**Kick-off: steering servo for the 1/16 truck**

Our customer builds a 1/16 scale radio-controlled truck and needs a steering servo that owners can buy as a spare and fit with a hand driver. It is a three-wire digital servo with a built-in saver, sold with the cover that holds it down in the chassis. Plan for 100,000 a year. It sells at a middle price, so cost matters, but stripped gears coming back would cost us more.

**Performance**
- 0.22 N m at 4.8 V, 0.25 N m at 6 V, and 500 degrees a second at 6 V.
- 45 degrees each way in the truck. Bare, for other uses, 90 each way.
- The saver stays shut up to 0.22 N m and gives way when a wheel hits a kerb.
- A jammed wheel must not burn out the motor. Without a signal, the motor switches off.
- Splashes and grit are normal; immersion is not.

**Fit**
- The servo lies on its broad side on a tray floor 6.3 mm below three bosses for M2 screws. Two rear bosses are 18.8 mm apart. The third is 34.2 mm in front of them, 8.6 mm to one side of their middle. The floor runs on under the output.
- The steering link takes a 4.8 mm ball, 13.3 mm from the output's axis. The arm points straight up at neutral.
- Servo body within 34 x 15 x 34 mm, and 52 mm over everything on the output. Cover within 36 x 44 mm, and 13 mm above the bosses.
- At most 26 g, cover included.
- The receiver has three 0.64 mm square pins at 2.54 mm pitch, 70 mm away.

**Our side**

We make small moulded and metal parts. Our moulds may have two slides at most. Assembly is by hand, and nobody on the line can shim or adjust gears.

**Design reasoning**

## What reaches the shaft

At 13.3 mm, 0.22 N m is a push of 17 N at the ball. The parts must also survive the motor's full stall on 6 V. I take a brushed flat-can motor, 12 x 10 x 15 mm, which stalls at 2.2 mN m and runs at 22,000 rpm on 6 V.

At 90% a mesh over four meshes, 0.25 N m needs a ratio of at least 0.25 / (0.0022 x 0.656) = 173. For 500 degrees a second the ratio must stay below 22,000 x 6 / 500 = 264. I choose 203:1. It stalls at 0.29 N m on 6 V and about 0.23 N m on 4.8 V. The worst steady push at the ball is therefore 22 N.

## Layout in a 13 mm body

| Choice | Taken | Alternative, and why it loses |
|---|---|---|
| Motor | Upright, parallel to the output | Lying down, it needs a crown mesh whose depth someone must set |
| Train | Four spur meshes on two shafts | Three meshes need about 5.4:1 each. Even with wheels of 13 mm, all that a 15 mm case can hold, the last 9-tooth pinion keeps only about 0.3 mm of wall over a 1.2 mm pin, half of what four meshes leave |
| Sensor | Potentiometer under the output, on its axis | Geared to the side, it adds play to the reading |
| Case's ends | Plain, between the cover's skirt and its rear corner | Ears for the cover to clamp add about 5 mm an end: 38 mm against a limit of 34 |
| Saver | Face cam and steel spring | A plastic ring must fit inside the 6.65 mm down to the tray floor, and loses preload by creep |

Motor and potentiometer take 12 + 7.4 mm of the 26.3 mm inside length. A deck above them carries the gears, and the board lies below.

## Teeth meant to survive a stall

The meshes are 8:35, 12:44, 12:44 and 9:31. The last three share a 7 mm centre distance, so two shafts are enough. The output wheel carries 0.29 / 0.00543 = 53 N. With a form factor of about 0.3, tooth bending is 53 / (2.6 x 0.35 x 0.3) = about 195 MPa, too much for nylon. The flanks' joint radius is 0.42 mm, so contact stress is √(57 x 210,000 / (5.7 x 2.6 x 0.42)) = about 1400 MPa, too much for soft steel. The output gear and its driver are therefore case-hardened steel, and the two gears before them are made the same way. The motor pinion carries under 2 N and can be brass.

The case bulges inside to a radius of 5.92 mm round the wheels, which leaves 0.73 mm of side wall there and 1 mm elsewhere.

## Carrying the output without ball bearings

The output's journal, 5.42 mm, runs greased in a 5.5 mm bore in the top case. Its lower end rides on the potentiometer's 1.4 mm shaft, which runs in a boss on the deck. With all mesh and link forces added at stall, the journal sees about 75 N, or 6 MPa. The boss sees about 40 N, or 15 MPa, but only for seconds. That boss relieves the potentiometer's own bush.

A lug on the output gear meets two stops at 95 degrees each way. This uses 190 of the potentiometer's 220 degrees.

## A saver that should stay shut, just

The hub sits on the output's 21-tooth spline, and its two-lobed cam mates with one under the arm. The spring has 0.95 mm wire, 5.25 mm mean diameter and 4.75 active turns: 12.1 N/mm. Compressed from 13 to 9.3 mm, it presses with 45 N.

The cam lifts 1.6 mm in 30 degrees. With dry friction of 0.2 on cam and spring, each newton holds 5.1 N mm, so the saver opens at 0.23 N m. At 1.6 mm the arm meets the centre screw's shoulder, at 64 N and 0.33 N m. The lobes can't ride over, and the spring is still 1.3 mm from solid if its ends are ground.

The spring's force closes through screw, arm, hub and gear, and never loads the case. The screw's shank is drawn down on the gear, steel on steel; 0.12 N m gives about 0.12 / (0.2 x 0.002) = 300 N against the spring's 64 N.

## Case, board and lead

Three case parts let gears go in from above and motor, potentiometer and board from below. Four 1.4 x 22 screws pass through two parts and reach 3.2 mm into the third. Their heads lie flush, because the cover's legs stand close behind them.

The controller times the pulse, reads the potentiometer and drives an H-bridge. When pulses stop, it switches the motor off. After 3 s of heavy load it holds the duty to 40%: 2.4² / 4.6 ohm = 1.25 W in a stalled winding.

The lead is three 26 AWG cores. A silicone grommet, squeezed in the lower seam, seals it and takes tugs. Poured sealant would need curing time on the line. Three short wires loop to the potentiometer, long enough for the board to lie beside the open case.

## Holding it down

The case is 13.3 mm wide and the tray floor is 6.3 mm below the bosses, so the cover's rim sits 7 mm above them. That leaves neither play nor squeeze, so a tolerance sum is still due. One front leg and two rear legs locate the servo with 0.15 mm of play each. At 45 degrees toward the motor, the ball screw's head would strike the cover's front edge. A shallow scoop lets it pass by about 0.3 mm.

## Materials and processes

| Pieces | Material | Process, and what it asks |
|---|---|---|
| Three case parts | PA6-GF30 | Injection moulded; 0.6 degree draft, no slides |
| Arm | PA6-GF30 | Injection moulded with two slides |
| Saver hub | Acetal | Injection moulded, parted below the cam; slides well on the arm |
| Cover | PA6 | Injection moulded; unfilled, for toughness in a crash |
| Motor pinion | Brass C360 | Turned and hobbed; teeth run right through |
| Other four gears | 16MnCr5 | Metal injection moulded, case hardened; the compound gears leave a hob no run-out |
| Centre screw | 23MnB4 | Cold headed, thread rolled |
| Spring | Spring steel | Coiled, pressed solid once |
| Grommet | Silicone | Rubber moulded round a lead-shaped core |
| Board | FR4 | Etched and reflowed |
| Insulating pads | Foam | Die cut |

Motor, potentiometer, gear pin, case and ball screws, and plug are bought.

## Assembly and service

1. Press the pinion on the motor, stick two foam pads on its rear, and glue it into the middle case.
2. Snap in the potentiometer, already wired to board and lead. Lay the board on its posts and solder the motor's tabs.
3. Drop in the pin and stack the greased gears, the output gear last, with its lug toward the lead. Their centres are moulded in, so nothing is adjusted.
4. Close the case with four screws.
5. Add hub, arm with its ball screw, spring and centre screw with dry thread lock. Keep grease off the cam.

The owner changes the whole servo: three cover screws, the link and the plug. The saver comes apart with one screw. The motor is glued and isn't a spare.

## Check against the brief

| Target | Verdict |
|---|---|
| 0.22 / 0.25 N m | At 4.8 V to be tested: 0.23, if each mesh gives the assumed 90%. At 6 V met by calculation: 0.29, but at 0.25 the saver has yielded about 7 degrees |
| 500 degrees a second | Met by calculation: 651 unloaded, which leaves 23% of stall torque for friction |
| 45 degrees in truck, 90 bare | 90 met by calculation; stops at 95. 45 not shown: the ball screw clears the cover by 0.3 mm, but the servo's play takes 0.15 and the output's end play 0.1, and a few degrees further it touches. The scoop must be deeper |
| Saver shut to 0.22 N m | To be tested: 0.23 with dry friction, only 0.14 with none; a spring 4% weak already opens at 0.22 |
| Yields to a kerb | To be tested; past 0.33 N m the blow goes on into the gears |
| No stripped gears | Not shown: 1400 MPa at stall is near the 1500 that wrought case-hardened steel endures; moulded teeth and harder blows must be worked out |
| Jammed wheel | To be tested; the limit is in the controller, with no temperature sensor, and how hot 1.25 W makes the winding is yet to be calculated |
| Off without signal | To be tested; the controller does it |
| Splash and grit | To be tested; the output has only grease in its 0.08 mm play, and the seams no gasket; whichever leaks needs a seal |
| Body 34 x 15 x 34, 52 overall | Met: 30.5 (with the grommet) x 13.3 x 30.2, 47 |
| Cover 36 x 44 x 13 | Met: 32.6 x 39.6 x 11.8 |
| 26 g | Met by estimate: 22 g |
| Bosses, ball, pins | Met: feet 18.8 apart, the third 34.2 ahead and 8.6 aside; 4.8 ball at 13.3; sockets at 2.54. The arm stands up at neutral, and the saver, 4.15 in radius, clears the floor 6.65 below its axis |
| 70 mm to receiver | Met: about 80 mm |
| Two slides at most, no adjusting of gears | Met: the arm's mould has two; gear centres and end play are built into the parts. Not shown: that 0.03 mm of backlash covers the moulding tolerances, which have to be added up |
| Middle price | Not costed; parts and hand assembly need pricing at 100,000 a year |

The weakest points are the saver's thin margin and wear in the plastic boss under the output. Both stay open. The spring must press harder or be held to a closer force, though a stiffer one would pass more of a blow to the gears. The boss needs a wear test, and a metal bush if it fails; ball bearings would cost more.

design.py (build123d, millimetres) builds the pieces and their assembly, and ends with product, the parts list, where each made piece names the folder of its shop programs. Its other words: bodies: what moves as one, the first standing still; joins: how the copies of a body hold; joints: a tree, each at 0 in the pose drawn; stops: copies that meet at the end of a range; couples: gears, screws, belts and cables; followers: pushed along until they touch; springs: their two ends; cables: drawn only; order: each copy with the way it comes from, and how far; show: about six seconds of the product at work; beside: lies by the product; part_of: the larger machine; yearly: how many are made in a year; spec: the ratings, loads, sizes and flows of such a product; turn: leaves its place by turning; drives: what moves each axis; tools: tool points with their payload. Part 1 of 2:

FILE: design.py
"""Three-wire digital steering servo with cam saver, and the cover that holds it down in a 1/16 truck.

The servo's pieces share one frame: Z along the output shaft from the bottom of the case, X toward the motor.
"""

from math import acos, cos, degrees, pi, radians, sin, tan

from build123d import *


DRAFT = 0.6

# Case
CASE_L, CASE_W, CASE_H, CASE_R = 28.3, 13.3, 29.7, 0.7
LEAD_END = -7.4
MOTOR_END = LEAD_END + CASE_L
CASE_X = LEAD_END + CASE_L / 2
LOWER_SEAM, UPPER_SEAM = 6.4, 19.6
SHOULDER, LOW_ROOF = 25.1, 27.1
STEP_X, STEP_R, SLOPE_X, ROOF_CHAMFER = 6.5, 0.3, 11.2, 0.55
BOSS_R, RING_R, RING_H = 3.6, 3.7, 0.5
PAD_END, PAD_W, PAD_DRAFT = 20, 11.6, 15
PANEL_X, PANEL_L, PANEL_W, PANEL_DEPTH = 15, 7.4, 9.4, 0.25
STUB_OUT, STUB_H = 0.4, 1.6
DIMPLE_D, DIMPLE_DEPTH, BOSS_DIMPLE_X = 1.7, 0.15, 7.6
NOTCH, NOTCH_DEPTH = 3, 0.8
SCREW_INSET = 1.6
WALL = 1
ROOF = CASE_H - WALL
SCREW_BOSS_R, LEDGE_R, LEDGE_PLAY, ROOM_R, MOUTH_CHAMFER = 1.55, 2.3, 0.05, 0.3, 0.3
LIP_T, LIP_H, LIP_L, LIP_PLAY = 0.45, 0.6, 17, 0.05
DECK_UNDER, DECK_TOP = 18.8, 20.1
GEAR_ROOM_R = 5.92
RIB_T, RIB_PITCH, RIB_FOOT, SEAT_PLAY = 0.9, 4, 11, 0.05
GRIP_X, CRUSH = 2.55, 0.045  # the four ribs that grip the potentiometer
POST_X, POST_L, POST_Y, POST_PLAY, PEG_L = -4, 1.3, 4.1, 0.1, 0.9  # the two posts that seat the board
HOOK_T, HOOK_W, HOOK_NOSE, BARB, BARB_PLAY, HOOK_WINDOW = 0.8, 2.4, 1.1, 0.4, 0.1, 1.1

# Screws
CASE_SCREW_D, CASE_SCREW_L, CASE_HEAD_D, CASE_HEAD_H = 1.4, 22, 2.5, 0.8
CASE_HOLE_D, CASE_PILOT_D, CASE_PILOT_DEPTH = 1.55, 1.2, 4.2
SCREWS = [(x, y) for x in (LEAD_END + SCREW_INSET, MOTOR_END - SCREW_INSET) for y in (SCREW_INSET - CASE_W / 2, CASE_W / 2 - SCREW_INSET)]
CENTRE_HEAD_D, CENTRE_HEAD_H, CENTRE_HEAD_R, FLANGE_D, FLANGE_T = 4.4, 1.7, 0.9, 5.9, 0.5
RECESS_W, RECESS_DEPTH, RECESS_CONE_D = 2.4, 1.1, 1.6  # cross recess whose wings have level floors
CENTRE_D, CENTRE_PITCH, CENTRE_THREAD_L, CENTRE_TIP, TAP_DEPTH, TAP_HOLE_DEPTH = 2, 0.4, 3, 0.25, 3.6, 4.3
RUN_OUT_D, RUN_OUT_DEPTH = 2.1, 0.6  # the output gear's counterbore for the centre screw's unthreaded neck
BALL_HEAD_D, BALL_HEAD_H, BALL_HEAD_SEAT_D = 3.7, 0.6, 2.9
BALL_SCREW_D, BALL_SCREW_L, BALL_PILOT_D, BALL_PILOT_DEPTH = 2, 7, 1.7, 7.8

# Gear train, 203:1; each mesh is (module, pinion's teeth, wheel's teeth)
MESHES = [(0.3, 8, 35), (0.25, 12, 44), (0.25, 12, 44), (0.35, 9, 31)]
# Each mesh's teeth, in modules: (shift, pinion's addendum, wheel's addendum). Contact ratios 1.3, 1.6, 1.6 and 1.4; 1.1 or more with all play taken up
TEETH = [(0.5, 1.4, 0.6), (0.3, 1.35, 0.9), (0.3, 1.35, 0.9), (0.45, 1.4, 0.65)]
PRESSURE_ANGLE, BACKLASH, TIP_CLEARANCE = 20, 0.03, 0.2
ROOT_ROUND = 0.8  # the height of a root's arc, in half widths of its gap
CENTRES = [module * (small + large) / 2 for module, small, large in MESHES]
PIN_X = CENTRES[3]
MOTOR_X = PIN_X + CENTRES[0]
WHEEL_FOOT, WHEEL_FACE = (20.3, 21.4, 22.85, 24.9), (0.9, 1.2, 1.8, 2.6)  # first, second, third and output gear
STACK_TOP, END_PLAY, RUN_PLAY = 27.6, 0.1, 0.05
PINION_FOOT, PINION_L, PINION_BORE, PINION_LEAD = 19.65, 1.8, 1, 0.12
PIN_D, PIN_L, PIN_FOOT, PIN_PLAY, PIN_END_PLAY, PIN_BOSS_R = 1.2, 9.8, 19.2, 0.02, 0.15, 1.6
JOURNAL_BORE, JOURNAL_PLAY, BEARING_BOSS_R = 5.5, 0.08, 1.4  # plain bearings, greased with the gears
SPLINE_D, SPLINE_ROOT_D, SPLINE_TEETH, SPLINE_TOP, SPLINE_GRIP = 4.8, 4.3, 21, 33.2, 0.04  # 21-tooth micro servo spline
WEB_R, WEB_DEPTH = (1.9, 3.7), 1.4
LUG_R, LUG_ANGLE, LUG_H, STOP_ANGLE, THRUST_R = (3.65, 4.87), 30, 1.05, 25, 3.5
TRAVEL, OVERTRAVEL = 90, 5  # each way from neutral

# Motor, potentiometer, board
MOTOR_D, MOTOR_FLATS, MOTOR_L, MOTOR_SHAFT_D, MOTOR_SHAFT_L = 12, 10, 15, 1, 2.8
MOTOR_NOSE_D, MOTOR_NOSE_H, MOTOR_TAIL_D, MOTOR_TAIL_H = 4, 0.7, 3.2, 0.6
KNURL_D, KNURL_CREST_D, KNURL_RIBS, KNURL_FROM, KNURL_L = 1.012, 1.09, 10, 0.8, 1.6
TAB_Y, TAB_W, TAB_T, TAB_L = 3.6, 0.8, 0.2, 2
POT_L, POT_W, POT_H, POT_R, POT_PILOT_D, POT_PILOT_H = 7.4, 8, 5.5, 0.5, 3.6, 0.3
POT_SHAFT_D, POT_FLAT, POT_ROUND_L, POT_KEY_L = 1.4, 1, 1, 1.8  # the round and the flatted length in the output gear
KEY_PLAY, KEY_END_PLAY = 0.01, 0.3
POT_LUG_Y, POT_LUG_L, POT_LUG_T = -3.2, 1.6, 0.3
POT_BACK = DECK_UNDER - POT_H
BARB_Z = POT_BACK - BARB_PLAY
FOAM_X, FOAM_L, FOAM_W, FOAM_T, FOAM_R = 4.1, 4, 6.6, 0.5, 1  # each side of the motor's tabs
BOARD_T, BOARD_W, BOARD_ENDS, BOARD_NOTCH_R, BOARD_HOLE_D = 0.8, 10.8, (-5.3, 19.5), 1.8, 3.6
BOARD_NECK_W, BOARD_CUTTER_R = 9.4, 0.5
BOARD_BACK = DECK_UNDER - MOTOR_L - FOAM_T
BOARD_FACE = BOARD_BACK - BOARD_T
LEAD_PAD_X, POT_PAD_Y, PAD_PITCH = 2.3, -3.9, 1.9
LEAD_HOLE_D, POT_HOLE_D, TAB_HOLE_D = 0.8, 0.6, 1

# Lead, grommet and plug
WIRE_D, POT_WIRE_D = 1.2, 0.6
GROMMET_NOTCH, GROMMET_FLANGE, GROMMET_TIP = (5.4, 3), (6.6, 4.4), (4.8, 2.4)
GROMMET_IN, GROMMET_OUT, GROMMET_SQUEEZE = 0.8, 1.8, 0.2  # the seam squeezes the neck's wall by 18% onto the lead
GROMMET_AT = Plane((LEAD_END, 0, LOWER_SEAM), x_dir=(0, 1, 0), z_dir=(-1, 0, 0)).location
LEAD_BEND, LOOP_BEND, LOOP_Y = 3.8, 1.9, 1.8
PLUG_L, PLUG_W, PLUG_T, PLUG_PITCH = 14, 8, 2.6, 2.54  # JR servo plug for 0.64 square pins
CELL, PLUG_NOSE, MOUTH, MOUTH_LEAD = 1.8, 0.9, 1, 1.7
LATCH_ROOT, LATCH_TIP, WINDOW_END, LATCH_W = 5.4, 8.3, 10.6, 1.2
REBATE_FROM, REBATE_DEPTH = 6.6, 0.3
CONTACT_FROM, CONTACT_BOX, CONTACT_SIDE, CONTACT_T = 1.5, 8.4, 1.6, 0.2

# Saver and arm
HUB_FOOT, HUB_COLLAR_TOP, HUB_COLLAR_R, SAVER_R = 31.1, 32.9, 3.95, 4.15
CAM_VALLEY, CAM_PEAK, CAM_BLEND = 33.9, 37.9, 15
HUB_RELIEF, ARM_RELIEF = 0.15, 1.1  # off the lobes' tips, so that the flanks seat
CAM_RISE = (CAM_PEAK - CAM_VALLEY) / (90 - CAM_BLEND)  # a degree
SAVER_TRAVEL = 30
SAVER_LIFT = SAVER_TRAVEL * CAM_RISE
CUP_R, CUP_FLOOR, CUP_PLAY = 3.2, 34.1, 0.1  # the hub's hollow inside its cam
GUIDE_FOOT, GUIDE_TOP, GUIDE_NECK_R = 34.3, 39, 2.05  # the arm's bearing on the centre screw
SHANK_D, SLEEVE_BORE = 2.4, 2.5
POST_D, POST_FOOT, POST_TOP = 3.8, GUIDE_TOP + SAVER_LIFT, 45.3  # the centre screw's shoulder, which stops the arm's lift
ARM_TOP, ARM_UNDER, ARM_W, ARM_BLEND, ARM_EDGE_R, REACH = 40.9, 36.8, 4.7, 3, 0.5, 13.3
STUD_D, STUD_FOOT, NECK_D = 4.9, 35, 3.6
BALL_D, BALL_Z, BALL_TIP = 4.8, 31.6, 29.7  # for a 4.8 steering link
POCKET_X, POCKET_L, POCKET_W, POCKET_DEPTH, STUD_HOLE_D = 7.7, 5.4, 2.6, 2.6, 2.4
SPRING_D, SPRING_WIRE = 6.2, 0.95
SPRING_SEAT, SPRING_SEAT_D, SPRING_FREE, SPRING_COILS = 36, 6.4, 13, 4.75  # 12 N/mm: 45 N seated, 64 N on the stop
SPRING_L = POST_TOP - SPRING_SEAT

# Cover: X across it, Y from the dimple toward the collar, Z from the soles of its feet
COVER_DRAFT, COVER_WALL = 1, 1.4
COVER_RIM, APRON_TOP, APRON_RIB_TOP, PLATE_TOP, RIB_TOP, COLLAR_TOP = 7, 8.3, 8.8, 9.4, 9.95, 11.8
COVER_FRONT, COVER_BACK, APRON_HALF, BACK_HALF, PLATE_SLOPE = -13, 18.9, 11.3, 15.4, 0.5
PLATE = [(9.6, -8.5), (11.65, -6.3), (11.65, 5.6), (16.3, 8.8), (16.3, 16), (11.9, 16), (11.9, COVER_BACK)]
BOLSTER = [(4.6, 7.4), (6.9, 7.4), (9.1, 12.6), (11.3, 12.6), (11.9, 13.5), (11.8, 18.8), (6.8, 18.8), (5.6, 9.2), (4.6, 9.2)]
GUSSET = [(11, 3.4), (15, 8.3), (11, 8.3)]
GUSSET_TOP, GUSSET_RIM, GUSSET_DIP = 8, 0.55, 0.3
RAIL_X, RAIL_W, RAIL_END, RAIL_R = 4.35, 1.1, 9.7, 0.8
FRAME_X, FRAME_W, FRAME_Y, FRAME_R = (6.45, 10.8), 0.8, -9.1, 0.45
COLLAR_Y, COLLAR_D, COLLAR_FLAT, COLLAR_BORE = 13.4, 10.6, 18.2, 5.9
KEY_OUT, KEY_W, KEY_SLANT, KEY_STEP, KEY_STEP_DEPTH = 3.6, 2.9, 70, 0.35, 0.7
FOOT_H, FOOT_HOLE_D, FOOT_R = 2.9, 2.3, 2.7
FRONT_FOOT, FRONT_SCOOP_R, SCOOP_CHAMFER = (-8.6, -13.7), 2.15, 0.3
BACK_FOOT_X, BACK_FOOT_Y = 9.4, 20.5
# In the truck the servo lies under the rim, with its bottom at the back legs and its motor pad at the front leg
CLAMPED_Y, CLAMP_PLAY = 16.5, 0.15
CLAMPED = Plane((CASE_X, CLAMPED_Y, COVER_RIM - CASE_W / 2), x_dir=(-1, 0, 0), z_dir=(0, -1, 0))
FRONT_LEG_Y, BACK_LEG_Y, SIDE_X = CLAMPED_Y - LOW_ROOF - CLAMP_PLAY, CLAMPED_Y + CLAMP_PLAY, CASE_L / 2 + CLAMP_PLAY
SKIRT_FOOT, SKIRT = 2.9, [(SIDE_X, 7.7), (15.8, 8.6), (16.2, 9.3), (16.2, 15.4), (15.3, 15.9), (15.3, 18), (SIDE_X, 18), (SIDE_X, 15), (14.9, 14.6), (14.9, 9.7), (SIDE_X, 9.2)]
CORNER_Y = 15.9
CHEEK = [(-7, 1), (-4.55, 1), (-4.3, 2.4), (-2.6, 4), (-0.7, 4.6), (-0.5, COVER_RIM), (-7, COVER_RIM)]
CHEEK_STEP = 0.3
BEVEL_X, BEVEL_R, BEVEL_DEPTH, BEVEL_SLOPE = -2.6, 8, 0.8, 10  # lets the ball screw's head pass at full lock

ARM_ANGLE = -70
NEUTRAL = -90  # square to the broad side
SERVO = Plane((0, CASE_X, CASE_W / 2), x_dir=(0, -1, 0), z_dir=(1, 0, 0))
COVER_AT = Location((70.7, 9.4, 0), (0, 0, 2))
PLUG_ROLL, PLUG_HEADING = 30, -43
PLUG_AT = Pos(4.8, -38.1, PLUG_W / 2 * sin(radians(PLUG_ROLL)) + PLUG_T / 2 * cos(radians(PLUG_ROLL))) * Rot(Z=PLUG_HEADING) * Rot(X=PLUG_ROLL)

# the lead: the middle of its red core, the step to the yellow one, its direction
LEAD_WAY = [
    ((2.2, 20.1, 5.4), (0, 0, 1.2), (-1, 0, -0.25)),
    ((-3.5, 16.4, 4.6), (0, 0.2, 1.2), (-0.6, -0.8, 0)),
    ((-9, 7.7, 4.7), (-0.3, 0, 1.2), (-0.5, -0.9, 0)),
    ((-14.7, -9, 4), (0, 0.2, 1.2), (0, -1, 0)),
    ((-10.9, -17.9, 3.7), (0.6, 0.3, 1), (0.55, -0.85, 0)),
    ((-3.9, -29.1, 3.3), (0.8, 0.4, 1), (0.55, -0.85, 0)),
    ((0.3, -34.7, 3.1), (1.2, 0.9, 1.1), (0.7, -0.7, 0)),
]

UP = (Align.CENTER, Align.CENTER, Align.MIN)
DOWN = (Align.CENTER, Align.CENTER, Align.MAX)


def level(z):
    return Plane.XY.offset(z)


def lean(height):
    """How far a drafted wall moves in over this height."""
    return height * tan(radians(DRAFT))


def polar(r, angle):
    return r * cos(radians(angle)), r * sin(radians(angle))


def both_sides(half):
    """A closed outline from its half at +X."""
    return half + [(-x, y) for x, y in reversed(half)]


def outline(points):
    """A sketch inside the points, whichever way they run."""
    turn = sum(a[0] * b[1] - a[1] * b[0] for a, b in zip(points, points[1:] + points[:1]))
    with BuildSketch() as sketch:
        Polygon(*(points if turn > 0 else points[::-1]), align=None)
    return sketch.sketch


def sector(radii, middle, angle):
    with BuildSketch() as sketch:
        Circle(radii[1])
        Circle(radii[0], mode=Mode.SUBTRACT)
        Polygon((0, 0), polar(2 * radii[1], middle - angle / 2), polar(2 * radii[1], middle + angle / 2), align=None, mode=Mode.INTERSECT)
    return sketch.sketch


def case_plan():
    with BuildSketch() as sketch:
        with Locations((CASE_X, 0)):
            RectangleRounded(CASE_L, CASE_W, CASE_R)
    return sketch.sketch


def corners(radius):
    """Four patches that reach from the case's corners to this radius round the screws."""
    side = radius + 2 * SCREW_INSET
    with BuildSketch() as sketch:
        for x, y in SCREWS:
            out = side / 2 - radius
            with Locations((x + (out if x > CASE_X else -out), y + (out if y > 0 else -out))):
                RectangleRounded(side, side, radius)
    return sketch.sketch


def room_plan(boss_r=SCREW_BOSS_R, inset=0.0):
    length, width = CASE_L - 2 * (WALL + inset), CASE_W - 2 * (WALL + inset)
    with BuildSketch() as sketch:
        with Locations((CASE_X, 0)):
            Rectangle(length, width)
        add(corners(boss_r + inset), mode=Mode.SUBTRACT)
        fillet([v for v in sketch.vertices() if abs(v.X - CASE_X) > length / 2 - 0.01 or abs(v.Y) > width / 2 - 0.01], ROOM_R - inset)
    return sketch.sketch


def gear_plan(module, teeth, shift, addendum, dedendum):
    """Involute teeth with round roots, the first on +X."""
    alpha, pitch_r = radians(PRESSURE_ANGLE), module * teeth / 2
    base_r, tip_r, root_r = pitch_r * cos(alpha), pitch_r + module * addendum, pitch_r - module * dedendum

    def half_tooth(r):
        roll = acos(min(base_r / r, 1))
        return degrees((pi / 2 + 2 * shift * tan(alpha) - BACKLASH / module / 2) / teeth + tan(alpha) - alpha - tan(roll) + roll)

    foot_r = root_r * (1 + ROOT_ROUND * radians(180 / teeth - half_tooth(root_r)))
    start_r = max(base_r, foot_r)
    flank = [(r, half_tooth(r)) for r in (start_r, (start_r + tip_r) / 2, tip_r)]
    foot, step = flank[0][1], 360 / teeth
    tooth = [Edge.make_three_point_arc(*(polar(r, side * half) for r, half in flank)) for side in (-1, 1)]
    tooth += [Edge.make_line(polar(tip_r, -flank[2][1]), polar(tip_r, flank[2][1])), Edge.make_three_point_arc(polar(foot_r, foot), polar(root_r, step / 2), polar(foot_r, step - foot))]
    if foot_r < start_r:
        tooth += [Edge.make_line(polar(foot_r, side * foot), polar(start_r, side * foot)) for side in (-1, 1)]
    rim = Face(Wire([edge.rotate(Axis.Z, k * step) for k in range(teeth) for edge in tooth]))
    return rim if rim.normal_at().Z > 0 else -rim


def pinion_plan(mesh):
    (module, teeth, _), (shift, addendum, mating) = MESHES[mesh], TEETH[mesh]
    return gear_plan(module, teeth, shift, addendum, mating + TIP_CLEARANCE)


def wheel_plan(mesh):
    (module, _, teeth), (shift, mating, addendum) = MESHES[mesh], TEETH[mesh]
    return gear_plan(module, teeth, -shift, addendum, mating + TIP_CLEARANCE)


def spline_plan(play=0.0):
    step = 360 / SPLINE_TEETH
    tooth = [(SPLINE_ROOT_D, -0.42), (SPLINE_D, -0.1), (SPLINE_D, 0.1), (SPLINE_ROOT_D, 0.42)]
    return outline([polar((d + play) / 2, (k + part) * step) for k in range(SPLINE_TEETH) for d, part in tooth])


def key_plan(play=0.0):
    """The flatted end of the potentiometer's shaft."""
    with BuildSketch() as sketch:
        Circle((POT_SHAFT_D + play) / 2)
        with Locations((POT_FLAT - POT_SHAFT_D / 2 + play / 2, 0)):
            Rectangle(POT_SHAFT_D, POT_SHAFT_D, align=(Align.MIN, Align.CENTER), mode=Mode.SUBTRACT)
    return sketch.sketch


def cross_recess(width, depth, z):
    """A Phillips recess that opens upward at z."""
    with BuildPart() as part:
        with BuildSketch(level(z)):
            Rectangle(width, width / 4)
            Rectangle(width / 4, width)
        extrude(amount=-depth)
        with Locations((0, 0, z)):
            Cone(width / 5, width / 2, depth, align=DOWN, mode=Mode.INTERSECT)
    return part.part


def cam_height(angle):
    """The saver's cam: valleys along the arm, helical flanks, blended at both ends."""
    a = 90 - abs(angle % 180 - 90)
    if a < CAM_BLEND:
        return CAM_VALLEY + CAM_RISE * a * a / (2 * CAM_BLEND)
    if a > 90 - CAM_BLEND:
        return CAM_PEAK - CAM_RISE * (90 - a) ** 2 / (2 * CAM_BLEND)
    return CAM_VALLEY + CAM_RISE * (a - CAM_BLEND / 2)


def cam_faces():
    """The four flanks, ruled from inside the bore to outside the sleeve."""
    steps = list(range(0, 91, 5))
    faces = []
    for start in (0, 90, 180, 270):
        rails = [
            Edge.make_spline([(*polar(r, start + a), cam_height(start + a)) for a in steps], [(*polar(r * pi / 180, start + a + 90), 0) for a in (0, 90)], parameters=steps, scale=False)
            for r in (SLEEVE_BORE / 3, SAVER_R + 1)
        ]
        faces.append(Face.make_surface_from_curves(*rails))
    return faces


def grommet_notch():
    """The lead's way through the end wall, half in the bottom and half in the middle case."""
    with BuildPart() as part:
        with BuildSketch(Plane.YZ.offset(LEAD_END - WALL)):
            with Locations((0, LOWER_SEAM)):
                SlotOverall(*GROMMET_NOTCH)
        extrude(amount=3 * WALL)
    return part.part


def lip_plan():
    """The tongues along the lower seam."""
    with BuildSketch() as sketch:
        with Locations(*((CASE_X, side * (CASE_W / 2 - WALL + LIP_T / 2)) for side in (-1, 1))):
            Rectangle(LIP_L, LIP_T)
    return sketch.sketch


def make_bottom_case():
    with BuildPart() as part:
        with BuildSketch(level(LOWER_SEAM)):
            add(case_plan())
        extrude(amount=-LOWER_SEAM, taper=DRAFT)
        fillet(part.faces().sort_by(Axis.Z)[0].edges(), 0.3)
        # room, with a ledge just under the board at each screw boss
        ledge = BOARD_FACE - LEDGE_PLAY
        with BuildSketch(level(LOWER_SEAM)):
            add(room_plan())
        extrude(amount=ledge - LOWER_SEAM, taper=DRAFT, mode=Mode.SUBTRACT)
        with BuildSketch(level(ledge)):
            add(room_plan(LEDGE_R, lean(LOWER_SEAM - ledge)))
        extrude(amount=WALL - ledge, taper=DRAFT, mode=Mode.SUBTRACT)
        # lead-in for the board, and rebates for the middle case's tongues, whose floors slope inward too
        chamfer(part.faces().sort_by(Axis.Z)[-1].inner_wires()[0].edges(), MOUTH_CHAMFER)
        with BuildSketch(Plane.YZ.offset(CASE_X)):
            wall, floor = CASE_W / 2 - WALL + LIP_T + LIP_PLAY, LOWER_SEAM - LIP_H - 2 * LIP_PLAY
            add(outline(both_sides([(wall - WALL, floor - WALL), (wall, floor), (wall, LOWER_SEAM)])))
        extrude(amount=LIP_L / 2 + LIP_PLAY, both=True, mode=Mode.SUBTRACT)
        add(grommet_notch(), mode=Mode.SUBTRACT)
        # screw notches and holes
        with BuildSketch():
            add(corners(NOTCH - SCREW_INSET))
        extrude(amount=NOTCH_DEPTH, mode=Mode.SUBTRACT)
        with Locations(*((x, y, LOWER_SEAM) for x, y in SCREWS)):
            Hole(CASE_HOLE_D / 2)
        with Locations((CASE_X, 0, 0)):
            Cone(DIMPLE_D / 2, DIMPLE_D / 2 - DIMPLE_DEPTH, DIMPLE_DEPTH, align=UP, mode=Mode.SUBTRACT)
    return part.part


def hook_windows():
    """The openings in the deck through which the mould forms the barbs."""
    with BuildPart() as part:
        with BuildSketch(level(BARB_Z)):
            with Locations(*((side * (POT_L / 2 + SEAT_PLAY - HOOK_WINDOW / 2), 0) for side in (-1, 1))):
                Rectangle(HOOK_WINDOW, HOOK_W + 0.2)
        extrude(amount=DECK_TOP - BARB_Z, taper=-DRAFT)
    return part.part


def make_middle_case():
    hook_x = POT_L / 2 + SEAT_PLAY
    with BuildPart() as part:
        with BuildSketch(level(LOWER_SEAM)):
            add(case_plan())
        extrude(amount=UPPER_SEAM - LOWER_SEAM, taper=DRAFT)
        # the gear deck is the top case's spigot
        with BuildSketch(level(DECK_TOP)):
            add(room_plan(inset=3 * LIP_PLAY))
        extrude(amount=UPPER_SEAM - DECK_TOP, taper=-10)
        with Locations((PIN_X, 0, DECK_TOP)):
            Cylinder(PIN_BOSS_R, WHEEL_FOOT[0] - DECK_TOP, align=UP)
        # lower bearing of the output: it takes the shaft's side load, and the gears' thrust on its top
        with BuildSketch(level(DECK_TOP)):
            Circle(BEARING_BOSS_R)
        extrude(amount=WHEEL_FOOT[1] - DECK_TOP, taper=DRAFT)
        with BuildSketch(level(DECK_UNDER)):
            add(room_plan(inset=lean(DECK_UNDER - LOWER_SEAM)))
        extrude(amount=LOWER_SEAM - DECK_UNDER, taper=-DRAFT, mode=Mode.SUBTRACT)
        with BuildSketch(level(LOWER_SEAM)):
            add(lip_plan())
        extrude(amount=-LIP_H)
        # motor pocket: a cross wall and four ribs; two more ribs grip the potentiometer
        inside, grip = CASE_W / 2 - WALL / 2, POT_W / 2 - CRUSH
        with BuildSketch(level(DECK_UNDER)):
            with Locations((MOTOR_X - MOTOR_D / 2 - SEAT_PLAY - WALL / 2, 0)):
                Rectangle(WALL, 2 * inside)
            for x, half, count in ((MOTOR_X, MOTOR_FLATS / 2 + SEAT_PLAY, 2), (GRIP_X + RIB_T / 2, grip, 1)):
                with Locations((x, 0)), GridLocations(RIB_PITCH, half + inside, count, 2):
                    Rectangle(RIB_T, inside - half)
        extrude(amount=RIB_FOOT - DECK_UNDER, taper=DRAFT)
        # the other two run down to the seam and on as posts: the board lies on their shoulders, between their pegs
        with BuildSketch(level(DECK_UNDER)):
            with Locations((-GRIP_X, 0)), GridLocations(0, grip + inside, 1, 2):
                Rectangle(-GRIP_X - SCREWS[0][0] - WALL, inside - grip, align=(Align.MAX, Align.CENTER))
        extrude(amount=LOWER_SEAM - DECK_UNDER, taper=DRAFT)
        outer, peg = CASE_W / 2 - WALL - POST_PLAY, BOARD_NECK_W / 2 + POST_PLAY
        with BuildSketch(level(LOWER_SEAM)):
            with Locations((POST_X, 0)), GridLocations(0, POST_Y + outer, 1, 2):
                Rectangle(POST_L, outer - POST_Y, align=(Align.MIN, Align.CENTER))
        extrude(amount=BOARD_BACK - LOWER_SEAM, taper=DRAFT)
        with BuildSketch(level(BOARD_BACK)):
            outer -= 2 * lean(LOWER_SEAM - BOARD_BACK)
            with Locations((POST_X + POST_PLAY, 0)), GridLocations(0, peg + outer, 1, 2):
                Rectangle(PEG_L - POST_PLAY, outer - peg, align=(Align.MIN, Align.CENTER))
        extrude(amount=-BOARD_T)
        chamfer([edge for tip in part.faces().group_by(Axis.Z)[0] for edge in tip.edges()], 0.2)
        # snap hooks for the potentiometer
        for side in (-1, 1):
            with BuildSketch(level(DECK_UNDER)):
                with Locations((side * (hook_x + HOOK_T / 2), 0)):
                    Rectangle(HOOK_T + 0.2, HOOK_W)
            extrude(amount=BARB_Z - DECK_UNDER, taper=DRAFT)
            with BuildSketch(Plane.XZ):
                add(outline([(side * x, z) for x, z in ((hook_x - BARB, BARB_Z), (hook_x + HOOK_T, BARB_Z), (hook_x + HOOK_T, BARB_Z - HOOK_NOSE), (hook_x + 0.1, BARB_Z - HOOK_NOSE), (hook_x - BARB, BARB_Z - 0.2))]))
            extrude(amount=HOOK_W / 2 - 0.1, both=True)
        add(hook_windows(), mode=Mode.SUBTRACT)
        # seats in the deck, with lead-ins
        recess = POT_PILOT_H + END_PLAY
        with Locations((0, 0, DECK_UNDER)):
            Cone(POT_PILOT_D / 2 + recess, POT_PILOT_D / 2, recess, align=UP, mode=Mode.SUBTRACT)
        for x, z, d in ((0, DECK_UNDER + recess, POT_SHAFT_D + RUN_PLAY), (MOTOR_X, DECK_UNDER, MOTOR_NOSE_D + SEAT_PLAY)):
            with Locations(Plane((x, 0, z), z_dir=(0, 0, -1))):
                CounterSinkHole(d / 2, d / 2 + 0.3, counter_sink_angle=90)
        with Locations((PIN_X, 0, WHEEL_FOOT[0])):
            CounterSinkHole((PIN_D + PIN_PLAY) / 2, PIN_D / 2 + 0.1, WHEEL_FOOT[0] - PIN_FOOT, counter_sink_angle=90)
        add(grommet_notch(), mode=Mode.SUBTRACT)
        with Locations(*((x, y, UPPER_SEAM) for x, y in SCREWS)):
            Hole(CASE_HOLE_D / 2)
    return part.part


def roof_profile(inset):
    """The top case from the side; with an inset, its ceiling."""
    far = MOTOR_END + WALL
    slope = (LOW_ROOF - SHOULDER) / (MOTOR_END - SLOPE_X)
    return outline([
        (LEAD_END - WALL, UPPER_SEAM), (far, UPPER_SEAM), (far, SHOULDER - slope * WALL - inset), (SLOPE_X, LOW_ROOF - inset),
        (STEP_X - inset, LOW_ROOF - inset), (STEP_X - lean(CASE_H - LOW_ROOF) - inset, CASE_H - inset), (LEAD_END - WALL, CASE_H - inset),
    ])


def gear_room():
    with BuildPart() as part:
        with BuildSketch(level(CASE_H)):
            add(room_plan(inset=lean(CASE_H - UPPER_SEAM)))
        extrude(amount=UPPER_SEAM - CASE_H, taper=-DRAFT)
        with BuildSketch(level(UPPER_SEAM)):
            with Locations((PIN_X, 0)):
                Circle(GEAR_ROOM_R)
        extrude(amount=CASE_H - UPPER_SEAM, taper=DRAFT)
        with BuildSketch(Plane.XZ):
            add(roof_profile(WALL))
        extrude(amount=CASE_W, both=True, mode=Mode.INTERSECT)
        for x, radius in ((0, GEAR_ROOM_R), (PIN_X, BOSS_R - WALL + 0.1)):
            with BuildSketch(level(UPPER_SEAM)):
                with Locations((x, 0)):
                    Circle(radius)
            extrude(amount=ROOF - UPPER_SEAM, taper=DRAFT)
        with BuildSketch(level(UPPER_SEAM)):
            with Locations((PANEL_X - WALL / 2, 0)):
                RectangleRounded(PANEL_L - WALL, PANEL_W - WALL, 0.5)
        extrude(amount=LOW_ROOF - PANEL_DEPTH - WALL - UPPER_SEAM, taper=DRAFT)
    return part.part


def make_top_case():
    with BuildPart() as part:
        with BuildSketch(level(UPPER_SEAM)):
            add(case_plan())
        extrude(amount=CASE_H - UPPER_SEAM, taper=DRAFT)
        with BuildSketch(Plane.XZ):
            add(roof_profile(0))
        extrude(amount=CASE_W, both=True, mode=Mode.INTERSECT)
        chamfer(part.faces().sort_by(Axis.Z)[-1].edges(), ROOF_CHAMFER)
        fillet([edge for edge in part.edges() if abs(edge.center().X - STEP_X) < STEP_R and LOW_ROOF + 0.5 < edge.center().Z < CASE_H - 1], STEP_R)
        # boss over the gear pin, and the ring round the output
        with BuildSketch(Plane.XZ.shift_origin((PIN_X, 0, 0))) as boss:
            add(outline([(0, LOW_ROOF), (BOSS_R, LOW_ROOF), (BOSS_R - 0.05, CASE_H), (0, CASE_H)]))
            fillet(boss.sketch_local.vertices().group_by(Axis.Y)[-1].sort_by(Axis.X)[-1], 0.3)
        revolve(axis=Axis((PIN_X, 0, 0), (0, 0, 1)))
        with Locations((0, 0, CASE_H)):
            Cone(RING_R, RING_R - 0.2, RING_H, align=UP)
        # pad over the motor's end, with its sunk panel
        with BuildSketch(level(SHOULDER)):
            with Locations((PAD_END, 0)):
                Rectangle(PAD_END - STEP_X, PAD_W, align=(Align.MAX, Align.CENTER))
        extrude(amount=LOW_ROOF - SHOULDER, taper=PAD_DRAFT)
        with BuildSketch(level(LOW_ROOF)):
            with Locations((PANEL_X, 0)):
                RectangleRounded(PANEL_L, PANEL_W, 0.4)
        extrude(amount=-PANEL_DEPTH, taper=PAD_DRAFT, mode=Mode.SUBTRACT)
        with Locations((PANEL_X, 0, LOW_ROOF - PANEL_DEPTH), (BOSS_DIMPLE_X, 0, CASE_H)):
            Cone(DIMPLE_D / 2 - DIMPLE_DEPTH, DIMPLE_D / 2, DIMPLE_DEPTH, align=DOWN, mode=Mode.SUBTRACT)
        with BuildSketch(level(UPPER_SEAM)):
            with Locations((CASE_X, 0)):
                RectangleRounded(CASE_L + 2 * STUB_OUT, CASE_W - 0.2, 0.4)
        extrude(amount=STUB_H, taper=DRAFT)
        # gear room, thrust ring, pin boss and the lug's two stops
        add(gear_room(), mode=Mode.SUBTRACT)
        with BuildSketch(level(ROOF)):
            Circle(THRUST_R)
            with Locations((PIN_X, 0)):
                Circle(PIN_BOSS_R)
            for side in (-1, 1):
                add(sector((THRUST_R - 0.5, GEAR_ROOM_R), 180 + side * (TRAVEL + OVERTRAVEL + (LUG_ANGLE + STOP_ANGLE) / 2), STOP_ANGLE))
        extrude(amount=STACK_TOP - ROOF)
        with Locations(Plane((0, 0, STACK_TOP), z_dir=(0, 0, -1))):
            CounterSinkHole(JOURNAL_BORE / 2, JOURNAL_BORE / 2 + 0.2, counter_sink_angle=90)
        with Locations(Plane((PIN_X, 0, STACK_TOP), z_dir=(0, 0, -1))):
            CounterSinkHole((PIN_D + PIN_PLAY) / 2, PIN_D / 2 + 0.15, PIN_FOOT + PIN_L + PIN_END_PLAY - STACK_TOP, counter_sink_angle=90)
        with Locations(*(Plane((x, y, UPPER_SEAM), z_dir=(0, 0, -1)) for x, y in SCREWS)):
            CounterSinkHole(CASE_PILOT_D / 2, CASE_HOLE_D / 2, CASE_PILOT_DEPTH, counter_sink_angle=60)
    return part.part


def make_case_screw():
    with BuildPart() as part:
        Cylinder(CASE_HEAD_D / 2, CASE_HEAD_H, align=UP)
        fillet(part.edges().sort_by(Axis.Z)[-1], 0.5)
        Cylinder(CASE_SCREW_D / 2, CASE_SCREW_L, align=DOWN)
        chamfer(part.edges().sort_by(Axis.Z)[0], 0.25)
        add(cross_recess(1.5, 0.6, CASE_HEAD_H), mode=Mode.SUBTRACT)
    return part.part


def recess_outline():
    """The cross in the centre screw's head."""
    out, half = RECESS_W / 2, RECESS_W / 8
    return both_sides([(half, -out), (half, -half), (out, -half), (out, half), (half, half), (half, out)])


def make_centre_screw():
    """A shoulder screw whose shank is drawn down on the output gear, steel on steel; the flange's underside is z = 0."""
    with BuildPart() as part:
        Cylinder(CENTRE_HEAD_D / 2, CENTRE_HEAD_H, align=UP)
        fillet(part.edges().sort_by(Axis.Z)[-1], CENTRE_HEAD_R)
        Cylinder(FLANGE_D / 2, FLANGE_T, align=UP)
        Cylinder(POST_D / 2, POST_TOP - POST_FOOT, align=DOWN)
        Cylinder(SHANK_D / 2, POST_TOP - SPLINE_TOP, align=DOWN)
        Cylinder(CENTRE_D / 2, POST_TOP - SPLINE_TOP + CENTRE_THREAD_L, align=DOWN)
        chamfer(part.edges().sort_by(Axis.Z)[0], CENTRE_TIP)
        with BuildSketch(level(CENTRE_HEAD_H)):
            add(outline(recess_outline()))
        extrude(amount=-RECESS_DEPTH, mode=Mode.SUBTRACT)
        with Locations((0, 0, CENTRE_HEAD_H)):
            Cone(RECESS_CONE_D / 4, RECESS_CONE_D / 2, RECESS_DEPTH, align=DOWN, mode=Mode.SUBTRACT)
    return part.part


def make_ball_screw():
    with BuildPart() as part:
        with BuildSketch(Plane.XZ):
            add(outline([(0, BALL_HEAD_H), (0, -BALL_SCREW_L), (BALL_SCREW_D / 4, -BALL_SCREW_L), (BALL_SCREW_D / 2, 0.8 - BALL_SCREW_L), (BALL_SCREW_D / 2, 0),
                         (BALL_HEAD_SEAT_D / 2, 0), (BALL_HEAD_D / 2, BALL_HEAD_H - 0.2), (BALL_HEAD_D / 2, BALL_HEAD_H)]))
        revolve(axis=Axis.Z)
        add(cross_recess(2, 0.9, BALL_HEAD_H), mode=Mode.SUBTRACT)
    return part.part


def make_motor():
    """The can, with its front face on z = 0."""
    with BuildPart() as part:
        with BuildSketch():
            Circle(MOTOR_D / 2)
            Rectangle(MOTOR_D + 1, MOTOR_FLATS, mode=Mode.INTERSECT)
        extrude(amount=-MOTOR_L)
        fillet(part.faces().sort_by(Axis.Z)[-1].edges(), 0.4)
        Cylinder(MOTOR_NOSE_D / 2, MOTOR_NOSE_H, align=UP)
        with Locations((0, 0, -MOTOR_L)):
            Cylinder(MOTOR_TAIL_D / 2, MOTOR_TAIL_H, align=DOWN)
            with Locations((0, -TAB_Y), (0, TAB_Y)):
                Box(TAB_W, TAB_T, TAB_L, align=DOWN)
        with Locations((0, 0, MOTOR_NOSE_H)):
            Hole((MOTOR_SHAFT_D + 0.04) / 2, MOTOR_L + MOTOR_NOSE_H)
    return part.part


def make_motor_shaft():
    with BuildPart() as part:
        with Locations((0, 0, -MOTOR_L)):
            Cylinder(MOTOR_SHAFT_D / 2, MOTOR_L + MOTOR_SHAFT_L, align=UP)
        # the pinion's seat with its straight knurl; the grooves between the ribs are left full
        with Locations((0, 0, KNURL_FROM)):
            Cylinder(KNURL_D / 2, MOTOR_SHAFT_L - KNURL_FROM, align=UP)
        chamfer(part.edges().sort_by(Axis.Z)[-1], 0.15)
        with BuildSketch(level(KNURL_FROM)):
            with PolarLocations(KNURL_CREST_D / 2 - 0.08, KNURL_RIBS):
                RegularPolygon(0.08, 3)
        extrude(amount=KNURL_L)
    return part.part


def make_pinion():
    with BuildPart() as part:
        with BuildSketch():
            add(pinion_plan(0))
            Circle(PINION_BORE / 2, mode=Mode.SUBTRACT)
        extrude(amount=PINION_L)
        Cone(PINION_BORE / 2 + PINION_LEAD, PINION_BORE / 2, PINION_LEAD, align=UP, mode=Mode.SUBTRACT)
    return part.part


def compound_gear(stage, top, shaft_d):
    """The wheel of one mesh under the pinion of the next, standing on z = 0."""
    with BuildPart() as part:
        with BuildSketch():
            add(wheel_plan(stage))
        extrude(amount=WHEEL_FACE[stage])
        with BuildSketch(level(WHEEL_FACE[stage])):
            add(pinion_plan(stage + 1))
        extrude(amount=top - END_PLAY - WHEEL_FOOT[stage] - WHEEL_FACE[stage])
        with Locations(Plane.XY.rotated((180, 0, 0))):
            CounterSinkHole((shaft_d + RUN_PLAY) / 2, shaft_d / 2 + 0.15, counter_sink_angle=90)
    return part.part


def make_first_gear():
    return compound_gear(0, WHEEL_FOOT[2], PIN_D)


def make_second_gear():
    return compound_gear(1, WHEEL_FOOT[3], POT_SHAFT_D)


def make_third_gear():
    return compound_gear(2, STACK_TOP, PIN_D)


def make_output_gear(tapped=True, key_play=KEY_PLAY):
    foot, face = WHEEL_FOOT[3], WHEEL_FACE[3]
    with BuildPart() as part:
        with BuildSketch():
            add(wheel_plan(3))
        extrude(amount=face)
        with BuildSketch(level(face)):
            Circle((JOURNAL_BORE - JOURNAL_PLAY) / 2)
        extrude(amount=HUB_FOOT - 0.2 - foot - face)
        chamfer(part.edges().sort_by(Axis.Z)[-1], 0.2)
        with BuildSketch(level(face)):
            add(spline_plan())
        extrude(amount=SPLINE_TOP - foot - face)
        # stop lug
        with BuildSketch(level(face)):
            add(sector(LUG_R, 180 - NEUTRAL, LUG_ANGLE))
        extrude(amount=LUG_H)
        # the wheel is cored from below, round the socket for the potentiometer
        with BuildSketch(Plane.XZ):
            add(outline([(WEB_R[0], 0), (WEB_R[1], 0), (WEB_R[1] - 0.2, WEB_DEPTH), (WEB_R[0] + 0.2, WEB_DEPTH)]))
        revolve(axis=Axis.Z, mode=Mode.SUBTRACT)
        # the socket slides on dry: its round mouth steadies the gear, its flat turns the shaft, and it is open to the screw's hole
        with BuildSketch():
            add(key_plan(key_play))
        extrude(amount=SPLINE_TOP - TAP_HOLE_DEPTH - foot, mode=Mode.SUBTRACT)
        with Locations(Plane.XY.rotated((180, 0, 0))):
            CounterSinkHole((POT_SHAFT_D + key_play) / 2, POT_SHAFT_D / 2 + 0.15, POT_ROUND_L + KEY_END_PLAY, counter_sink_angle=90)
        with Locations((0, 0, SPLINE_TOP - foot)):
            CounterBoreHole((CENTRE_D - CENTRE_PITCH) / 2, RUN_OUT_D / 2, RUN_OUT_DEPTH, TAP_HOLE_DEPTH)
            if tapped:
                Hole(CENTRE_D / 2, TAP_DEPTH)
    return part.part


def make_gear_pin():
    with BuildPart() as part:
        Cylinder(PIN_D / 2, PIN_L, align=UP)
        chamfer(part.edges().filter_by(GeomType.CIRCLE), 0.1)
    return part.part


def make_potentiometer():
    """The body, with its back on z = 0."""
    with BuildPart() as part:
        with BuildSketch():
            RectangleRounded(POT_L, POT_W, POT_R)
        extrude(amount=POT_H)
        chamfer(part.faces().sort_by(Axis.Z)[-1].edges(), 0.3)
        Cylinder(POT_PILOT_D / 2, POT_H + POT_PILOT_H, align=UP)
        with Locations((0, POT_LUG_Y)), GridLocations(PAD_PITCH, 0, 3, 1):
            Box(1, POT_LUG_T, POT_LUG_L, align=DOWN)
        with Locations((0, 0, WALL)):
            Cylinder((POT_SHAFT_D + RUN_PLAY) / 2, POT_H, align=UP, mode=Mode.SUBTRACT)
    return part.part


def make_potentiometer_shaft():
    key_foot = WHEEL_FOOT[3] + POT_ROUND_L - POT_BACK
    with BuildPart() as part:
        with Locations((0, 0, WALL)):
            Cylinder(POT_SHAFT_D / 2, key_foot - WALL, align=UP)
        with BuildSketch(level(key_foot)):
            add(key_plan())
        extrude(amount=POT_KEY_L)
        chamfer(part.faces().sort_by(Axis.Z)[-1].edges(), 0.15)
    return part.part


def make_insulating_pad():
    with BuildPart() as part:
        with BuildSketch():
            RectangleRounded(FOAM_L, FOAM_W, FOAM_R)
        extrude(amount=FOAM_T)
    return part.part


def board_plan():
    with BuildSketch() as sketch:
        with Locations((sum(BOARD_ENDS) / 2, 0)):
            Rectangle(BOARD_ENDS[1] - BOARD_ENDS[0], BOARD_W)
        add(corners(BOARD_NOTCH_R), mode=Mode.SUBTRACT)
        # a neck at the lead's end, between the middle case's pegs
        with Locations((POST_X + POST_L, 0)), GridLocations(0, BOARD_NECK_W + NOTCH, 1, 2):
            RectangleRounded(NOTCH, NOTCH, BOARD_CUTTER_R, align=(Align.MAX, Align.CENTER), mode=Mode.SUBTRACT)
        with Locations((MOTOR_X, 0)):
            Circle(BOARD_HOLE_D / 2, mode=Mode.SUBTRACT)
    return sketch.sketch


def make_board():
    """Bare, with its parts' side up; it is fitted upside down."""
    with BuildPart() as part:
        with BuildSketch():
            add(board_plan())
            with Locations((LEAD_PAD_X, 0)), GridLocations(0, PAD_PITCH, 1, 3):
                Circle(LEAD_HOLE_D / 2, mode=Mode.SUBTRACT)
            with Locations((0, -POT_PAD_Y)), GridLocations(PAD_PITCH, 0, 3, 1):
                Circle(POT_HOLE_D / 2, mode=Mode.SUBTRACT)
            with Locations((MOTOR_X, -TAB_Y), (MOTOR_X, TAB_Y)):
                Circle(TAB_HOLE_D / 2, mode=Mode.SUBTRACT)
        extrude(amount=BOARD_T)
    return part.part


def lead_plan():
    """The three cores of the lead, joined by their webs."""
    with BuildSketch() as sketch:
        with GridLocations(WIRE_D, 0, 3, 1):
            Circle(WIRE_D / 2)
        Rectangle(2 * WIRE_D, WIRE_D / 2)
    return sketch.sketch


def make_grommet():
    """Z runs outward along the lead, from the outside of the case."""
    with BuildPart() as part:
        with BuildSketch():
            SlotOverall(*GROMMET_FLANGE)
        with BuildSketch(level(GROMMET_OUT)):
            SlotOverall(*GROMMET_TIP)
        loft()
        with BuildSketch():
            SlotOverall(*(side + 2 * GROMMET_SQUEEZE for side in GROMMET_NOTCH))
        extrude(amount=-WALL)
        with BuildSketch(level(-WALL)):
            SlotOverall(*GROMMET_FLANGE)
        extrude(amount=-GROMMET_IN)
        with BuildSketch():
            add(lead_plan())
        extrude(amount=GROMMET_OUT + WALL, both=True, mode=Mode.SUBTRACT)
    return part.part


def make_plug_housing():
    """X runs from the wires to the mouths; the latches face +Z."""
    ahead = (Align.MIN, Align.CENTER, Align.CENTER)
    with BuildPart() as part:
        Box(PLUG_L, PLUG_W, PLUG_T, align=ahead)
        chamfer(part.edges().filter_by(Axis.Z).group_by(Axis.X)[-1], 0.2)
        with Locations((REBATE_FROM, 0, PLUG_T / 2)):
            Box(WINDOW_END - REBATE_FROM, PLUG_W, 2 * REBATE_DEPTH, align=ahead, mode=Mode.SUBTRACT)
        for y in (-PLUG_PITCH, 0, PLUG_PITCH):
            with Locations((0, y)):
                Box(PLUG_L - PLUG_NOSE, CELL, CELL, align=ahead, mode=Mode.SUBTRACT)
                Box(PLUG_L, MOUTH, MOUTH, align=ahead, mode=Mode.SUBTRACT)
            with BuildSketch(Plane((PLUG_L, y, 0), x_dir=(0, 1, 0), z_dir=(-1, 0, 0))):
                Rectangle(MOUTH_LEAD, MOUTH_LEAD)
            extrude(amount=0.5, taper=35, mode=Mode.SUBTRACT)
            with Locations((LATCH_ROOT, y, PLUG_T / 2)):
                Box(WINDOW_END - LATCH_ROOT, CELL, PLUG_T / 2, align=ahead, mode=Mode.SUBTRACT)
            with BuildSketch(Plane.XZ.offset(-y)):
                add(outline([(LATCH_ROOT, PLUG_T / 2), (LATCH_ROOT, CELL / 2), (LATCH_TIP - 0.4, 0.4), (LATCH_TIP, 0.4), (LATCH_TIP, PLUG_T / 2 - 0.1)]))
            extrude(amount=LATCH_W / 2, both=True)
    return part.part

def make_contact():
    """A crimp socket: box, web and two barrels."""
    with BuildPart() as part:
        with BuildSketch(Plane.YZ.offset(CONTACT_BOX)):
            RectangleRounded(CONTACT_SIDE, CELL, 0.4)
            Rectangle(CONTACT_SIDE - 2 * CONTACT_T, CELL - 2 * CONTACT_T, mode=Mode.SUBTRACT)
        extrude(amount=PLUG_L - PLUG_NOSE - CONTACT_BOX)
        with Locations((CONTACT_BOX + 1.2, 0, CELL / 2)):
            Box(0.4, CONTACT_SIDE, 0.8, mode=Mode.SUBTRACT)
        with Locations((CONTACT_FROM, 0, -CELL / 2)):
            Box(CONTACT_BOX - CONTACT_FROM + 0.5, 0.8, CONTACT_T, align=(Align.MIN, Align.CENTER, Align.MIN))
        for x, d, bore in ((CONTACT_FROM, CONTACT_SIDE, WIRE_D), (CONTACT_FROM + 2.2, 1.1, 0.6)):
            with BuildSketch(Plane.YZ.offset(x)):
                with Locations((0, (d - CELL) / 2 + 0.05)):
                    Circle(d / 2)
                    Circle(bore / 2, mode=Mode.SUBTRACT)
            extrude(amount=1.4)
    return part.part


def make_saver_hub():
    with BuildPart() as part:
        with BuildSketch(level(HUB_COLLAR_TOP)):
            Circle(SAVER_R)
        extrude(amount=CAM_PEAK - HUB_RELIEF - HUB_COLLAR_TOP, taper=DRAFT)
        for flank in cam_faces():
            extrude(flank, amount=CAM_PEAK - CAM_VALLEY + 2, dir=(0, 0, 1), mode=Mode.SUBTRACT)
        with BuildSketch(level(CUP_FLOOR)):
            Circle(CUP_R)
        extrude(amount=CAM_PEAK - CUP_FLOOR, taper=-DRAFT, mode=Mode.SUBTRACT)
        with BuildSketch(level(HUB_COLLAR_TOP)):
            Circle(HUB_COLLAR_R)
        extrude(amount=HUB_FOOT - HUB_COLLAR_TOP, taper=DRAFT)
        chamfer(part.edges().sort_by(Axis.Z)[0], 0.2)
        # spline socket, a push fit with a lead-in, and the screw's way
        with BuildSketch(level(HUB_FOOT)):
            add(spline_plan(-SPLINE_GRIP))
        extrude(amount=SPLINE_TOP - HUB_FOOT, mode=Mode.SUBTRACT)
        with Locations((0, 0, HUB_FOOT)):
            Cone(SPLINE_D / 2 + 0.1, SPLINE_ROOT_D / 2 - 0.1, 0.4, align=UP, mode=Mode.SUBTRACT)
        with Locations((0, 0, CUP_FLOOR)):
            Hole(SLEEVE_BORE / 2)
    return part.part


def spring_pocket():
    with BuildPart() as part:
        with BuildSketch(level(SPRING_SEAT)):
            Circle(SPRING_SEAT_D / 2)
        extrude(amount=ARM_TOP - SPRING_SEAT, taper=-DRAFT)
    return part.part


def make_arm():
    with BuildPart() as part:
        with BuildSketch(level(ARM_TOP)) as plan:
            Circle(SAVER_R)
            Rectangle(REACH, ARM_W, align=(Align.MIN, Align.CENTER))
            fillet([v for v in plan.vertices() if 0 < v.X < SAVER_R and abs(v.Y) > 1], ARM_BLEND)
        extrude(amount=ARM_UNDER - ARM_TOP)
        fillet(part.faces().sort_by(Axis.Z)[0].edges().sort_by(Axis.X)[:-1], ARM_EDGE_R)
        with Locations((REACH, 0, ARM_UNDER)):
            Cylinder(STUD_D / 2, ARM_TOP - ARM_UNDER, align=UP)
        chamfer(part.faces().sort_by(Axis.Z)[-1].edges(), 0.25)
        # sleeve with the upper cam
        with Locations((0, 0, CAM_VALLEY + ARM_RELIEF)):
            Cylinder(SAVER_R, ARM_UNDER + ARM_EDGE_R - CAM_VALLEY - ARM_RELIEF, align=UP)
        for flank in cam_faces():
            extrude(flank, amount=CAM_PEAK - CAM_VALLEY + 2, dir=(0, 0, -1), mode=Mode.SUBTRACT)
        # the spring's pocket, and the guide: it hangs from both lobes into the hub's hollow, and its neck centres the spring
        add(spring_pocket(), mode=Mode.SUBTRACT)
        with BuildSketch(Plane.XZ):
            guide_r = CUP_R - CUP_PLAY
            add(outline([(0, GUIDE_FOOT), (guide_r - 0.35, GUIDE_FOOT), (guide_r - 0.05, GUIDE_FOOT + 0.3), (guide_r, SPRING_SEAT),
                         (GUIDE_NECK_R + lean(GUIDE_TOP - SPRING_SEAT), SPRING_SEAT), (GUIDE_NECK_R, GUIDE_TOP), (0, GUIDE_TOP)]))
        revolve(axis=Axis.Z)
        with Locations((0, 0, GUIDE_TOP)):
            CounterSinkHole(SLEEVE_BORE / 2, SLEEVE_BORE / 2 + 0.15, counter_sink_angle=90)
        # stud, neck and ball
        with BuildSketch(Plane.XZ.shift_origin((REACH, 0, 0))) as stud:
            add(outline([(0, BALL_Z), (NECK_D / 2, BALL_Z), (NECK_D / 2, STUD_FOOT - 0.3), (STUD_D / 2, STUD_FOOT + 0.2), (STUD_D / 2, ARM_UNDER), (0, ARM_UNDER)]))
            with Locations((0, BALL_Z)):
                Circle(BALL_D / 2)
            fillet([v for v in stud.sketch_local.vertices() if abs(v.X - NECK_D / 2) < 0.01 and v.Y < STUD_FOOT - 1], 1)
            with Locations((0, BALL_TIP)):
                Rectangle(STUD_D, ARM_TOP, align=(Align.MIN, Align.MIN), mode=Mode.INTERSECT)
        revolve(axis=Axis((REACH, 0, 0), (0, 0, 1)))
        with Locations((REACH, 0, BALL_TIP)):
            Cylinder(BALL_PILOT_D / 2, BALL_PILOT_DEPTH, align=UP, mode=Mode.SUBTRACT)
        # pockets in the top
        with BuildSketch(level(ARM_TOP)):
            with Locations((POCKET_X, 0)):
                RectangleRounded(POCKET_L, POCKET_W, 0.5)
            with Locations((REACH, 0)):
                Circle(STUD_HOLE_D / 2)
        extrude(amount=-POCKET_DEPTH, taper=2 * DRAFT, mode=Mode.SUBTRACT)
    return part.part


def make_spring():
    with BuildPart() as part:
        with BuildSketch():
            Circle(SPRING_D / 2)
            Circle(SPRING_D / 2 - SPRING_WIRE, mode=Mode.SUBTRACT)
        extrude(amount=SPRING_L)
    return part.part


COVER_FEET = [FRONT_FOOT, (-BACK_FOOT_X, BACK_FOOT_Y), (BACK_FOOT_X, BACK_FOOT_Y)]


def foot_clearance():
    """The room over the cover's feet, for the screws' heads and the driver."""
    with BuildPart() as part:
        with BuildSketch(level(FOOT_H)):
            with Locations(*COVER_FEET):
                Circle(FOOT_R)
            with Locations((FRONT_FOOT[0], COVER_FRONT + 0.1)):
                Rectangle(3 * FOOT_R, FOOT_R, align=(Align.CENTER, Align.MIN), mode=Mode.SUBTRACT)
            with Locations(FRONT_FOOT):
                Circle(FRONT_SCOOP_R)
        extrude(amount=COLLAR_TOP - FOOT_H, taper=-COVER_DRAFT)
        with Locations((*FRONT_FOOT, APRON_TOP - 2 * SCOOP_CHAMFER)):
            Cone(FRONT_SCOOP_R, FRONT_SCOOP_R + 2 * SCOOP_CHAMFER, 4 * SCOOP_CHAMFER, align=UP)
    return part.part


def collar_bore():
    """Round, with a keyway that is stepped at its mouth and whose back flank runs out at a slant."""
    with BuildPart() as part:
        for z, out in ((COVER_RIM, KEY_OUT), (COLLAR_TOP - KEY_STEP_DEPTH, KEY_OUT + KEY_STEP)):
            with BuildSketch(level(z).shift_origin((0, COLLAR_Y, z))) as bore:
                add(outline([(0, -KEY_W / 2), (out, -KEY_W / 2), (out, KEY_W / 2 + out - KEY_OUT), polar(COLLAR_BORE / 2 - 0.1 + (out - KEY_OUT) / 3, KEY_SLANT)]))
                fillet(bore.vertices().group_by(Axis.X)[-1], 0.4)
            extrude(amount=COLLAR_TOP - z, taper=-COVER_DRAFT)
        with BuildSketch(level(COVER_RIM)):
            with Locations((0, COLLAR_Y)):
                Circle(COLLAR_BORE / 2)
        extrude(amount=COLLAR_TOP - COVER_RIM, taper=-COVER_DRAFT)
    return part.part


def cover_cheek():
    """The wall beside the front leg."""
    with BuildPart() as part:
        with BuildSketch(level(COVER_RIM)):
            with Locations((CHEEK[0][0], COVER_FRONT)):
                Rectangle(APRON_HALF, COVER_WALL, align=(Align.MIN, Align.MIN))
        extrude(amount=-COVER_RIM, taper=COVER_DRAFT)
        with BuildSketch(Plane.XZ):
            add(outline(CHEEK))
        extrude(amount=COVER_WALL - COVER_FRONT, mode=Mode.INTERSECT)
        with Locations((0, COVER_FRONT, FOOT_H)):
            Box(2 * APRON_HALF, 2 * CHEEK_STEP, FOOT_H, align=DOWN, mode=Mode.SUBTRACT)
    return part.part


def cover_bevel():
    """A shallow scoop in the apron's edge, which runs out down the cheek."""
    with BuildPart() as part:
        with Locations(Location((BEVEL_X, COVER_FRONT + BEVEL_DEPTH, APRON_TOP), (-BEVEL_SLOPE, 0, 0))):
            Cylinder(BEVEL_R, 2 * COVER_RIM, align=(Align.CENTER, Align.MAX, Align.CENTER))
    return part.part


def grommet_room():
    """The relief inside the skirt's foot for the clamped servo's grommet."""
    with BuildPart() as part:
        for out, size in ((0, GROMMET_FLANGE), (GROMMET_OUT, GROMMET_TIP)):
            with BuildSketch(Plane(CLAMPED.location * GROMMET_AT).offset(out)):
                SlotOverall(*(side + 2 * CLAMP_PLAY for side in size))
        loft()
    return part.part
